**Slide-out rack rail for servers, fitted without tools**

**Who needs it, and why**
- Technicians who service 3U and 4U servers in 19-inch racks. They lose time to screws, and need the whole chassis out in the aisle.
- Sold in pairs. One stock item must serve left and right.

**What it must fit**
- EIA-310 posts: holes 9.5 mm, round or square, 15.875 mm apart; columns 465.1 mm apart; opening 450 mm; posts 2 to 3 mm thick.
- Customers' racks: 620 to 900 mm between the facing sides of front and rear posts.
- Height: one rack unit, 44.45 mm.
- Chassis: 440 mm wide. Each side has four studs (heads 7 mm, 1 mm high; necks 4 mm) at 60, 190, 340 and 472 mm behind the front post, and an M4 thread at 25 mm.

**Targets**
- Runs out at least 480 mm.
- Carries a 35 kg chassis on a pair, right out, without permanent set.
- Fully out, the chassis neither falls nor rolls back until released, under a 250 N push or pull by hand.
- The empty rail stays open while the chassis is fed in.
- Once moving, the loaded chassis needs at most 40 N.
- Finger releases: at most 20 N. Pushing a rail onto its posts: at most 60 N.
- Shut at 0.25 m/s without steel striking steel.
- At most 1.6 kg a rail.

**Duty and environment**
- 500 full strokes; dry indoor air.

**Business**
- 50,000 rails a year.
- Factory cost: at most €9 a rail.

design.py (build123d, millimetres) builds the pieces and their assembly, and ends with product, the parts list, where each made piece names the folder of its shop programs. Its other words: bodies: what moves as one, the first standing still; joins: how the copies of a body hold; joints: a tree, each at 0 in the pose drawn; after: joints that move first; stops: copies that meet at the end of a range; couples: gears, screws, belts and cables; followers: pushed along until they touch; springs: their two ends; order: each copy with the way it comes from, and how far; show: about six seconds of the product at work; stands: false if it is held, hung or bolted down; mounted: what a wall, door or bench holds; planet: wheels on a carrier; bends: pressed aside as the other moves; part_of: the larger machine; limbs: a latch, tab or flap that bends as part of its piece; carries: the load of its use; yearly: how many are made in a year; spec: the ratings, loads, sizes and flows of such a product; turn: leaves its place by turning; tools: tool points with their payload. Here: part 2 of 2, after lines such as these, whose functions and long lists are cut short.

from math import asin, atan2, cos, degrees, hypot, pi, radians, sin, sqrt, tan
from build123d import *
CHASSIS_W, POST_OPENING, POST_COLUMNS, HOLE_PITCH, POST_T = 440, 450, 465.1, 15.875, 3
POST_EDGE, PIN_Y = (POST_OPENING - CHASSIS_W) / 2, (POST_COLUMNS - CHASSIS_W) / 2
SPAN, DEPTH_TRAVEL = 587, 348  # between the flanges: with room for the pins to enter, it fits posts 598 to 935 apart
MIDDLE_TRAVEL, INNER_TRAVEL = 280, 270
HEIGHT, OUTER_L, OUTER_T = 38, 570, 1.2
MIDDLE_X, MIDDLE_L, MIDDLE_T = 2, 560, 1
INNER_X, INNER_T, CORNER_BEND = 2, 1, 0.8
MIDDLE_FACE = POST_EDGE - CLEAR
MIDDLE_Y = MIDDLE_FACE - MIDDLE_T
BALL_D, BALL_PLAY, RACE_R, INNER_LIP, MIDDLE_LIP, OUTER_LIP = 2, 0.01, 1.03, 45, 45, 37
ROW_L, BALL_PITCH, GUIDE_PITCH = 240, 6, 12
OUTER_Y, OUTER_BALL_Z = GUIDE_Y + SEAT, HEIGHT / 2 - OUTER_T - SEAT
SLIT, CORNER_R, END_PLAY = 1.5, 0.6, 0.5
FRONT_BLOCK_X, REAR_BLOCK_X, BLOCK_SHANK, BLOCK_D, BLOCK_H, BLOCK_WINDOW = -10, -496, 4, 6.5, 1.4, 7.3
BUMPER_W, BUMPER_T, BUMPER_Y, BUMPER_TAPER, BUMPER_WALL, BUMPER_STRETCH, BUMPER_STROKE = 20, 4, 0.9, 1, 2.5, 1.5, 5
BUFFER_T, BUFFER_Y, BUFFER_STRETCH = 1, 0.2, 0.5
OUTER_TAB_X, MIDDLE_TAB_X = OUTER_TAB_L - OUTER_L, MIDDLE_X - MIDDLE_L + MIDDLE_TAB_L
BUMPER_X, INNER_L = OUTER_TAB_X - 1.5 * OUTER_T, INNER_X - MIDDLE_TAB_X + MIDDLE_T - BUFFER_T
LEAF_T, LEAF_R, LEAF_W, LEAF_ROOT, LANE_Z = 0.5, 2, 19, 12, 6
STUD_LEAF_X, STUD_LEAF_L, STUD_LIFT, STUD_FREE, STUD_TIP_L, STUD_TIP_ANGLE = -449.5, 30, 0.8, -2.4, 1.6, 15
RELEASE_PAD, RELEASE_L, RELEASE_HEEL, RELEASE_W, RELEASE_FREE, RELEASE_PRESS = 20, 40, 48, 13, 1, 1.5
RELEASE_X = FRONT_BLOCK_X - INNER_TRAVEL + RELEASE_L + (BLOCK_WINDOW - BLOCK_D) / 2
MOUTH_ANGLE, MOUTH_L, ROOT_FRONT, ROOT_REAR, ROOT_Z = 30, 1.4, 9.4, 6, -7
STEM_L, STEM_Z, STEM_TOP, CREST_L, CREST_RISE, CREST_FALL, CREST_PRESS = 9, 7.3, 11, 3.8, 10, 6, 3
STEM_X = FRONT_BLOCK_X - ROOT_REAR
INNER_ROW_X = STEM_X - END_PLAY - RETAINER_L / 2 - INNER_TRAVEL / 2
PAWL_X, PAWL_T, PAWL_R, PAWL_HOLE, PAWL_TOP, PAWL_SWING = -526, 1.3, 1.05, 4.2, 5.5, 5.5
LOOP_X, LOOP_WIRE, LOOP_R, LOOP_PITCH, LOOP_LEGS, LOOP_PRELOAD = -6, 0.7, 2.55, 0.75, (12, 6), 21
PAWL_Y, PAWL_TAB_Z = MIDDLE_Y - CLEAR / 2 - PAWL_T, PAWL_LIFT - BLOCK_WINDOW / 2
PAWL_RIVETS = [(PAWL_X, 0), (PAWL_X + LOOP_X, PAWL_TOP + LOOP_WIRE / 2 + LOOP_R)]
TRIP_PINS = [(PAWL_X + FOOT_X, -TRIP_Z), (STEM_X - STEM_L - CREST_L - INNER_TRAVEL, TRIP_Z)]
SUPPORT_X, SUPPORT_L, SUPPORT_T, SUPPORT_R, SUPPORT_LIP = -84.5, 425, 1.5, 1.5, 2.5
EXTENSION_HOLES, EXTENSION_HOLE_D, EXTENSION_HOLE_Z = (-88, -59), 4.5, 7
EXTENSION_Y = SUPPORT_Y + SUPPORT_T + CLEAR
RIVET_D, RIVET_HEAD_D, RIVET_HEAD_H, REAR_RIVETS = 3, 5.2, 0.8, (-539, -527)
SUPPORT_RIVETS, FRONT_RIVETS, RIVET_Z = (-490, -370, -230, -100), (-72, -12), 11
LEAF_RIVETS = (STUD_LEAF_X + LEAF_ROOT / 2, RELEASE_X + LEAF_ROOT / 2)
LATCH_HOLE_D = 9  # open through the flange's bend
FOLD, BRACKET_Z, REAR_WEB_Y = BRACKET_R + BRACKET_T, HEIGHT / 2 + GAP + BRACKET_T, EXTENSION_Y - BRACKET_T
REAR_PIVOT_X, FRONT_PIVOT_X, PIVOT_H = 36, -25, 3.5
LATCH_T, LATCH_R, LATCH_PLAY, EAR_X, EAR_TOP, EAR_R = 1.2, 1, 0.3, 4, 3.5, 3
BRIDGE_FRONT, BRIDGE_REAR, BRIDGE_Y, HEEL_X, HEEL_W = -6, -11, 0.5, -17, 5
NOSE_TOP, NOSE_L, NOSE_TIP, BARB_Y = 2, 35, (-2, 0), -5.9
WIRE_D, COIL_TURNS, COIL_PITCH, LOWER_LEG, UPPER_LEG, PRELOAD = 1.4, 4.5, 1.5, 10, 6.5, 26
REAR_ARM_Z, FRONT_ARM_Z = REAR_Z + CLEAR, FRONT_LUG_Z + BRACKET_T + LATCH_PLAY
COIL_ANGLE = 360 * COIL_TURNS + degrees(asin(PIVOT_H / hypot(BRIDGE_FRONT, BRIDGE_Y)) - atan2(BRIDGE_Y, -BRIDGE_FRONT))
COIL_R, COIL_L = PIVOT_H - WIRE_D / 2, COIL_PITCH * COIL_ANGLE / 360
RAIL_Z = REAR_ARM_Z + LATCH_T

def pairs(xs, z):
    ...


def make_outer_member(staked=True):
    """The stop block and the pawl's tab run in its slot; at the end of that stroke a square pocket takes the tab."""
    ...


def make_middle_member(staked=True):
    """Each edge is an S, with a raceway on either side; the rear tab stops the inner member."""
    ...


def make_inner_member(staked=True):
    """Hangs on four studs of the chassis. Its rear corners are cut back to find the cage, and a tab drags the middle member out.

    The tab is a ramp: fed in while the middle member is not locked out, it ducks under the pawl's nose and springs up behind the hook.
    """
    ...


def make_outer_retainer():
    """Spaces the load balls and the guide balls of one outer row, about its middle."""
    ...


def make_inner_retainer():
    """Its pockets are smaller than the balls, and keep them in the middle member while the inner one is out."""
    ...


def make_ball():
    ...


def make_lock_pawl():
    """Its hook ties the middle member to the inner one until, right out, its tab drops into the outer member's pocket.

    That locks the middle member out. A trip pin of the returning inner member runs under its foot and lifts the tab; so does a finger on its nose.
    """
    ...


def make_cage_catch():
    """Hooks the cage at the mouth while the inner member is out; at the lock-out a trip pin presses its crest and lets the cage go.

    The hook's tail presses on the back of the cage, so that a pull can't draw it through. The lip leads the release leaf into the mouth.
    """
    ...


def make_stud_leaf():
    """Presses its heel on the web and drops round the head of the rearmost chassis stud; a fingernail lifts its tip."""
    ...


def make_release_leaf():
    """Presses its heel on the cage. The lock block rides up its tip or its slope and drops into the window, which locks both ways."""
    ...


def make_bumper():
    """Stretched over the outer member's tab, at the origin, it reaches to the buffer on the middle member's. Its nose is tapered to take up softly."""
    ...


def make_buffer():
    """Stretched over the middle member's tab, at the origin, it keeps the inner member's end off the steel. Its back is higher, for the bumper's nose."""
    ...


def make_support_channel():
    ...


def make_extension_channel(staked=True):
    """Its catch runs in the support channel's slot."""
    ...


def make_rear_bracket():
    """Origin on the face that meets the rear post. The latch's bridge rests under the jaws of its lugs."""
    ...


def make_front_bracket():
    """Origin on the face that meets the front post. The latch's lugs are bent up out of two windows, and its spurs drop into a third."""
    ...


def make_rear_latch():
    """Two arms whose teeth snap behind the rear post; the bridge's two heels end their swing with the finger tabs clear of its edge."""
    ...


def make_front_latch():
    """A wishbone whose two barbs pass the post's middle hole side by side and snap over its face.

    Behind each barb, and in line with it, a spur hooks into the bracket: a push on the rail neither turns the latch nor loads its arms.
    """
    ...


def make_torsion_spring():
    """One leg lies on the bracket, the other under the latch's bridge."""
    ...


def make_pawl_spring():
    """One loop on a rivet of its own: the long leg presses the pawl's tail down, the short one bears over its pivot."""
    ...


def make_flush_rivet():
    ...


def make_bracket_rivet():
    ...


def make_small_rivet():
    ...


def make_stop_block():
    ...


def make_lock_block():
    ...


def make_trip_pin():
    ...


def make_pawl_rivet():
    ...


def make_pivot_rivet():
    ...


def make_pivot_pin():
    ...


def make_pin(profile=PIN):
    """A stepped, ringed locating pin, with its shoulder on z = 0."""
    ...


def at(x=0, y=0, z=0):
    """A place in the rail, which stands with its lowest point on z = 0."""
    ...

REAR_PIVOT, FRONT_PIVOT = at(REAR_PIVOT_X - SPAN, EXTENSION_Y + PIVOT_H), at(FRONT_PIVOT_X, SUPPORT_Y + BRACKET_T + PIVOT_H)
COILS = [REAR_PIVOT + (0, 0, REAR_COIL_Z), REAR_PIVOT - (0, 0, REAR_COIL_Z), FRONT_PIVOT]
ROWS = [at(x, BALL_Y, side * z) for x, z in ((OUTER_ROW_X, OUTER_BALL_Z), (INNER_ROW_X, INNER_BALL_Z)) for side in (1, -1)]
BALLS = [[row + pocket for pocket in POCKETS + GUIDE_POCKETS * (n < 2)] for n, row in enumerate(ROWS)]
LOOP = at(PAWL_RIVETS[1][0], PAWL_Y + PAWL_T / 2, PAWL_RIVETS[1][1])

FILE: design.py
if __name__ == "__main__":
    OUTBOARD, INBOARD, OVER = Rot(-90, 0, 0), Rot(90, 0, 0), Rot(180, 0, 0)
    ball, outer_retainer, pin, spring = make_ball(), make_outer_retainer(), make_pin(), make_torsion_spring()
    trip_pin, pawl_rivet = make_trip_pin(), make_pawl_rivet()
    flush_rivet, bracket_rivet, small_rivet, pivot_rivet = make_flush_rivet(), make_bracket_rivet(), make_small_rivet(), make_pivot_rivet()
    assembly = Compound(children=[
        Pos(at()) * make_outer_member(),  # Outer member-1
        Pos(at()) * make_middle_member(),  # Middle member-1
        Pos(at()) * make_inner_member(),  # Inner member-1
        Pos(at()) * make_support_channel(),  # Support channel-1
        Pos(at()) * make_extension_channel(),  # Extension channel-1
        *[Pos(row) * outer_retainer for row in ROWS[:2]],  # Outer retainer
        Pos(at(INNER_ROW_X)) * make_inner_retainer(),  # Inner retainer-1
        *[Pos(place) * ball for row in BALLS for place in row],  # Ball
        Pos(at(PAWL_X)) * make_lock_pawl(),  # Lock pawl-1
        Pos(LOOP) * INBOARD * make_pawl_spring(),  # Pawl spring-1
        Pos(at(FRONT_BLOCK_X, MIDDLE_Y)) * make_cage_catch(),  # Cage catch-1
        Pos(at(STUD_LEAF_X, INNER_T)) * make_stud_leaf(),  # Stud leaf-1
        Pos(at(RELEASE_X, INNER_T)) * make_release_leaf(),  # Release leaf-1
        Pos(at(FRONT_BLOCK_X, MIDDLE_FACE)) * INBOARD * make_lock_block(),  # Lock block-1
        Pos(at(REAR_BLOCK_X, MIDDLE_Y)) * OUTBOARD * make_stop_block(),  # Stop block-1
        Pos(at(BUMPER_X, BUMPER_Y)) * make_bumper(),  # Bumper-1
        Pos(at(MIDDLE_TAB_X - 1.5 * MIDDLE_T, BUFFER_Y)) * make_buffer(),  # Buffer-1
        Pos(at()) * make_front_bracket(),  # Front bracket-1
        Pos(at(-SPAN)) * make_rear_bracket(),  # Rear bracket-1
        *[Pos(at(0, PIN_Y, n * HOLE_PITCH)) * Rot(0, 90, 0) * pin for n in (1, -1)],  # Pin
        *[Pos(at(-SPAN, PIN_Y, n * HOLE_PITCH)) * Rot(0, -90, 0) * pin for n in (1, 0, -1)],  # Pin
        Pos(FRONT_PIVOT) * make_front_latch(),  # Front latch-1
        Pos(REAR_PIVOT) * make_rear_latch(),  # Rear latch-1
        Pos(FRONT_PIVOT) * Pos(Z=-FRONT_ARM_Z - LATCH_T) * make_pivot_pin(),  # Pivot pin-1
        *[Pos(REAR_PIVOT) * turn * Pos(Z=-REAR_ARM_Z - LATCH_T) * pivot_rivet for turn in (OVER, Rot())],  # Pivot rivet
        *[Pos(coil) * spring for coil in COILS],  # Torsion spring
        *[Pos(at(x, OUTER_Y, z)) * OUTBOARD * flush_rivet for x, z in pairs(FRONT_RIVETS + SUPPORT_RIVETS, RIVET_Z)],  # Flush rivet
        *[Pos(at(x, REAR_WEB_Y, z)) * OUTBOARD * bracket_rivet for x, z in pairs(REAR_RIVETS, EXTENSION_HOLE_Z)],  # Bracket rivet
        *[Pos(at(x, 0, z)) * OUTBOARD * small_rivet for x, z in pairs(LEAF_RIVETS, LANE_Z)],  # Small rivet
        *[Pos(at(x, 0, z)) * OUTBOARD * trip_pin for x, z in TRIP_PINS],  # Trip pin
        *[Pos(at(x, MIDDLE_FACE, z)) * INBOARD * pawl_rivet for x, z in PAWL_RIVETS],  # Pawl rivet
    ])


def copies(name, first, last):
    return [f"{name}-{n}" for n in range(first, last + 1)]


def made(material, finish, *names, **words):
    return {name: {"folder": name.lower().replace(" ", "_"), "material": material, "finish": finish, **words} for name in names}


def riveted(rivets, *pieces):
    return [[rivet, piece, "stake"] for rivet in rivets for piece in pieces]


def put(what, way, travel=12):
    return {"put": what, "from": way, "travel": travel}


FRONT, OUT, UP, BACK, IN, DOWN = [1, 0, 0], [0, 1, 0], [0, 0, 1], [-1, 0, 0], [0, -1, 0], [0, 0, -1]
ZINC, STAINLESS = "zinc steel", "stainless steel"
REAR_SWING = degrees(asin(PIVOT_H / hypot(HEEL_X, BRIDGE_Y)) + atan2(BRIDGE_Y, -HEEL_X))
CROWN = PIN_Y + sqrt((LATCH_HOLE_D / 2) ** 2 - (LATCH_T + LATCH_PLAY / 2) ** 2) - FRONT_PIVOT.Y
FRONT_SWING = degrees(atan2(CROWN, -FRONT_PIVOT_X) - asin(NOSE_TOP / hypot(CROWN, FRONT_PIVOT_X)))
LOWER_TIP, UPPER_TIP = Vector(-LOWER_LEG, -COIL_R, -COIL_L / 2), Vector(UPPER_LEG, -COIL_R, COIL_L / 2).rotate(Axis.Z, COIL_ANGLE)
MEMBER = {"frame": "Outer member-1", "middle": "Middle member-1", "inner": "Inner member-1"}
INNER_SET = ["Inner member-1", "Stud leaf-1", "Release leaf-1", *copies("Small rivet", 1, 4), *copies("Trip pin", 1, 2)]
RETAINERS = copies("Outer retainer", 1, 2) + ["Inner retainer-1"]
ROW_BALLS = [copies("Ball", sum(map(len, BALLS[:n])) + 1, sum(map(len, BALLS[:n + 1]))) for n in range(4)]
CAGED = [ROW_BALLS[0], ROW_BALLS[1], ROW_BALLS[2] + ROW_BALLS[3]]
STAGES = [(1, "frame", "middle", MIDDLE_TRAVEL), (2, "frame", "middle", MIDDLE_TRAVEL), (3, "middle", "inner", INNER_TRAVEL)]

product = {
    "name": "Tool-less sliding rack rail",
    "yearly": 50000,
    "pieces": {
        **made("structural steel S355", ZINC, "Outer member", "Middle member", "Inner member", "Extension channel", set=True),
        **made("structural steel S355", ZINC, "Support channel", "Front bracket", "Rear bracket", "Front latch", "Rear latch", "Lock pawl"),
        **made("galvanised steel DX51D", ZINC, "Outer retainer"),
        **made("steel DC01", ZINC, "Inner retainer"),
        **made("stainless spring steel 301", STAINLESS, "Cage catch", "Stud leaf", "Release leaf", flexible=True),
        **made("stainless spring steel 301", STAINLESS, "Torsion spring", "Pawl spring"),
        **made("cold-heading steel C10C", ZINC, "Pin", "Pivot pin", "Pivot rivet", "Flush rivet", "Bracket rivet", "Small rivet", set=True),
        **made("cold-heading steel C10C", ZINC, "Stop block", "Lock block", "Trip pin", "Pawl rivet", set=True),
        **made("rubber NBR", "black rubber", "Bumper"),
        **made("polyurethane rubber", "black rubber", "Buffer"),
        "Ball": {"bought": f"BALL {BALL_D}"},
    },
    "bodies": {
        "frame": ["Outer member-1"],
        "extension": ["Extension channel-1", "Rear bracket-1", *copies("Pin", 3, 5), *copies("Bracket rivet", 1, 4), *copies("Torsion spring", 1, 2)],
        "rear latch": ["Rear latch-1", *copies("Pivot rivet", 1, 2)],
        "front latch": ["Front latch-1", "Pivot pin-1"],
        "middle": ["Middle member-1", "Buffer-1", "Cage catch-1", "Lock block-1", "Stop block-1", "Pawl spring-1", *copies("Pawl rivet", 1, 2)],
        "pawl": ["Lock pawl-1"],
        "inner": INNER_SET,
        **{f"row {n}": [RETAINERS[n - 1], *balls[1:]] for n, balls in enumerate(CAGED, 1)},
        **{f"ball {n}": balls[:1] for n, balls in enumerate(CAGED, 1)},
    },
    "joins": [
        *riveted(copies("Flush rivet", 1, 4), "Outer member-1", "Front bracket-1"),
        *riveted(copies("Flush rivet", 5, 12), "Outer member-1", "Support channel-1"),
        *riveted(copies("Bracket rivet", 1, 4), "Rear bracket-1", "Extension channel-1"),
        *riveted(copies("Small rivet", 1, 2), "Inner member-1", "Stud leaf-1"),
        *riveted(copies("Small rivet", 3, 4), "Inner member-1", "Release leaf-1"),
        *riveted(copies("Trip pin", 1, 2), "Inner member-1"),
        *riveted(["Lock block-1"], "Middle member-1", "Cage catch-1"),
        *riveted(["Stop block-1", *copies("Pawl rivet", 1, 2)], "Middle member-1"),
        *riveted(copies("Pin", 1, 2), "Front bracket-1"),
        *riveted(copies("Pin", 3, 5), "Rear bracket-1"),
        *riveted(copies("Pivot rivet", 1, 2), "Rear latch-1"),
        *riveted(["Pivot pin-1"], "Front latch-1"),
        ["Bumper-1", "Outer member-1", "press"],
        ["Buffer-1", "Middle member-1", "press"],
    ],
    "joints": [
        # The two latched posts hold the depth
        {"name": "depth", "type": "slide", "on": "frame", "moves": "extension", "at": at(SUPPORT_X, EXTENSION_Y), "axis": BACK, "range": [0, DEPTH_TRAVEL]},
        {"name": "middle", "type": "slide", "on": "frame", "moves": "middle", "at": at(0, MIDDLE_Y), "axis": FRONT, "range": [0, MIDDLE_TRAVEL]},
        # With the release pressed the inner member pulls right out
        {"name": "inner", "type": "slide", "on": "middle", "moves": "inner", "at": at(), "axis": FRONT, "range": [0, INNER_TRAVEL], "after": {"middle": MIDDLE_TRAVEL}},
        *[{"name": f"row {n}", "type": "slide", "on": on, "moves": f"row {n}", "at": ROWS[n - 1], "axis": FRONT, "range": [0, travel / 2]} for n, on, _, travel in STAGES],
        *[{"name": f"ball {n}", "type": "hinge", "on": f"row {n}", "moves": f"ball {n}", "at": row + (ROW_L / 2, 0), "axis": IN if row.Z > RAIL_Z else OUT}
          for n, row in enumerate(ROWS[:3], 1)],
        {"name": "pawl", "type": "hinge", "on": "middle", "moves": "pawl", "at": at(PAWL_X, PAWL_Y), "axis": IN, "range": [0, PAWL_SWING]},
        {"name": "rear latch", "type": "hinge", "on": "extension", "moves": "rear latch", "at": REAR_PIVOT, "axis": UP, "range": [0, REAR_SWING]},
        {"name": "front latch", "type": "hinge", "on": "frame", "moves": "front latch", "at": FRONT_PIVOT, "axis": UP, "range": [0, FRONT_SWING]},
    ],
    "limbs": [
        {"name": "release", "of": "Release leaf-1", "box": [[-2 * RELEASE_L, -LEAF_T, -LEAF_W], [0, MIDDLE_Y, LEAF_W]],
         "at": at(RELEASE_X, INNER_T + LEAF_T / 2), "axis": UP, "range": [0, RELEASE_PRESS]},
        {"name": "cage catch", "of": "Cage catch-1", "box": [[-RELEASE_L, -MIDDLE_Y, 0], [-ROOT_REAR - END_PLAY, MIDDLE_Y, LEAF_W]],
         "at": at(STEM_X - END_PLAY, MIDDLE_Y - LEAF_T / 2), "axis": DOWN, "range": [0, CREST_PRESS]},
    ],
    "followers": [{"joint": "pawl", "between": ["Lock pawl-1", "Trip pin-1"], "toward": 1},
                  {"joint": "cage catch", "between": ["cage catch", "Trip pin-2"], "toward": -1}],
    # The lock block is the release leaf's stop, too, until a finger presses it; the cage passes under the hook before it is caught
    "bends": [["Release leaf-1", "Lock block-1"], ["Cage catch-1", "Inner retainer-1"]],
    "couples": [{"follows": f"{joint} {n}", "drive": drive, "ratio": ratio, "between": [ROW_BALLS[n - 1][0], race], "friction": True, "planet": True}
                for n, on, drive, _ in STAGES for joint, ratio, race in (("row", 0.5, MEMBER[on]), ("ball", degrees(1 / BALL_D), MEMBER[drive]))],
    "stops": [
        {"joint": "depth", "at": 0, "between": ["Rear bracket-1", "Support channel-1"]},
        {"joint": "depth", "at": DEPTH_TRAVEL, "between": ["Extension channel-1", "Support channel-1"]},
        {"joint": "middle", "at": 0, "between": ["Buffer-1", "Bumper-1"]},
        {"joint": "middle", "at": MIDDLE_TRAVEL, "between": ["Stop block-1", "Outer member-1"]},
        {"joint": "inner", "at": 0, "between": ["Inner member-1", "Buffer-1"]},
        {"joint": "inner", "at": INNER_TRAVEL, "between": ["release", "Lock block-1"]},
        {"joint": "pawl", "at": PAWL_SWING, "between": ["Lock pawl-1", "Middle member-1"]},
        *[{"joint": "rear latch", "at": end, "between": ["Rear latch-1", "Rear bracket-1"]} for end in (0, REAR_SWING)],
        *[{"joint": "front latch", "at": end, "between": ["Front latch-1", "Front bracket-1"]} for end in (0, FRONT_SWING)],
    ],
    "springs": [{"copy": copy, "from": [body, coil + LOWER_TIP], "to": [latch, coil + UPPER_TIP]} for copy, coil, body, latch in
                zip(copies("Torsion spring", 1, 3), COILS, ("extension", "extension", "frame"), ("rear latch", "rear latch", "front latch"))]
    + [{"copy": "Pawl spring-1", "from": ["middle", LOOP + (LOOP_LEGS[1], -LOOP_PITCH / 2, -LOOP_R)], "to": ["pawl", LOOP + (-LOOP_LEGS[0], LOOP_PITCH / 2, -LOOP_R)]}],
    "order": [
        # Grease holds the balls in their retainers until they are nested
        *[{"group": f"balls {n}", "steps": [{"put": [RETAINERS[n - 1]]}, put(ROW_BALLS[n - 1], UP, 3)]} for n in (1, 2)],
        {"group": "cage", "steps": [{"put": ["Inner retainer-1"]}, put(ROW_BALLS[2], UP, 3), put(ROW_BALLS[3], DOWN, 3)]},
        {"group": "inner set", "steps": [{"put": INNER_SET[:1]}, put(INNER_SET[1:3], OUT), put(INNER_SET[3:], OUT)]},
        {"group": "middle set", "steps": [
            {"put": ["@cage"]}, put(["Middle member-1"], FRONT, OUTER_L), put(["Cage catch-1", "Pawl spring-1"], IN),
            put(["Lock block-1", "Pawl rivet-2"], IN), put(["@balls 1"], UP), put(["@balls 2"], DOWN)]},
        {"group": "front end", "steps": [
            {"put": ["Front bracket-1"]}, put(copies("Pin", 1, 2), FRONT), put(["Torsion spring-3"], OUT),
            {"put": ["Front latch-1"], "turn": {"at": at(0, FRONT_PIVOT.Y), "axis": DOWN, "angle": 25}, "path": [[-14, 10, 0], [0, 15, 0]]},
            put(["Pivot pin-1"], UP, 40)]},
        {"group": "rear end", "steps": [
            {"put": ["Extension channel-1"]}, put(["Rear bracket-1"], IN), put(copies("Bracket rivet", 1, 4), OUT), put(copies("Pin", 3, 5), BACK),
            put(copies("Torsion spring", 1, 2), OUT), {"put": ["Rear latch-1"], "path": [[-5, 0, 0], [0, 25, 0]]},
            *[{"put": [f"Pivot rivet-{n}"], "path": [[0, 0, way * 14], [0, 15, 0]]} for n, way in ((1, -1), (2, 1))]]},
        {"put": ["Outer member-1"]},
        put(["Support channel-1"], OUT),
        put(["@front end"], OUT),
        put(copies("Flush rivet", 1, 12), OUT),
        put(["@middle set"], FRONT, OUTER_L),
        put(["Stop block-1"], OUT),
        put(["Lock pawl-1"], IN),
        put(["Pawl rivet-1"], IN),
        put(["@rear end"], BACK, OUTER_L),
        put(["@inner set"], FRONT, OUTER_L),
        put(["Buffer-1"], IN),
        put(["Bumper-1"], IN),
    ],
    "show": [
        {"move": {"rear latch": REAR_SWING, "front latch": FRONT_SWING}, "seconds": 0.4},
        {"move": {"depth": DEPTH_TRAVEL / 2}, "seconds": 0.8},
        {"move": {"rear latch": 0, "front latch": 0}, "seconds": 0.3},
        {"move": {"middle": MIDDLE_TRAVEL}, "seconds": 1},
        {"move": {"inner": INNER_TRAVEL}, "seconds": 1},
        {"move": {"release": RELEASE_PRESS}, "seconds": 0.4},
        {"move": {"inner": INNER_TRAVEL - RELEASE_L}, "seconds": 0.3},
        {"move": {"inner": 0, "release": 0}, "seconds": 0.8},
        {"move": {"middle": 0}, "seconds": 0.9},
        {"move": {"depth": 0}, "seconds": 0.6},
    ],
    "stands": False,
    "mounted": ["Front bracket-1", "Rear bracket-1"],
    "part_of": "19-inch rack",
    "carries": [{"on": ["Inner member-1"], "newtons": 172}],  # half of 35 kg
    "spec": {"rated_kg": 35, "grams": 1400, "size": [611, None, None],
             "loads": [{"joint": joint, "newtons": 125} for joint in ("middle", "inner")],  # half of a hand's force on the chassis
             "mates": [["Front bracket-1", "rack 19 rail"], ["Rear bracket-1", "rack 19 rail"]],
             # In service the hand pulls the chassis that hangs on the inner member
             "swap": {"pull": FRONT, "grip": "Inner member-1", "release": "release", "tools": False}},
}
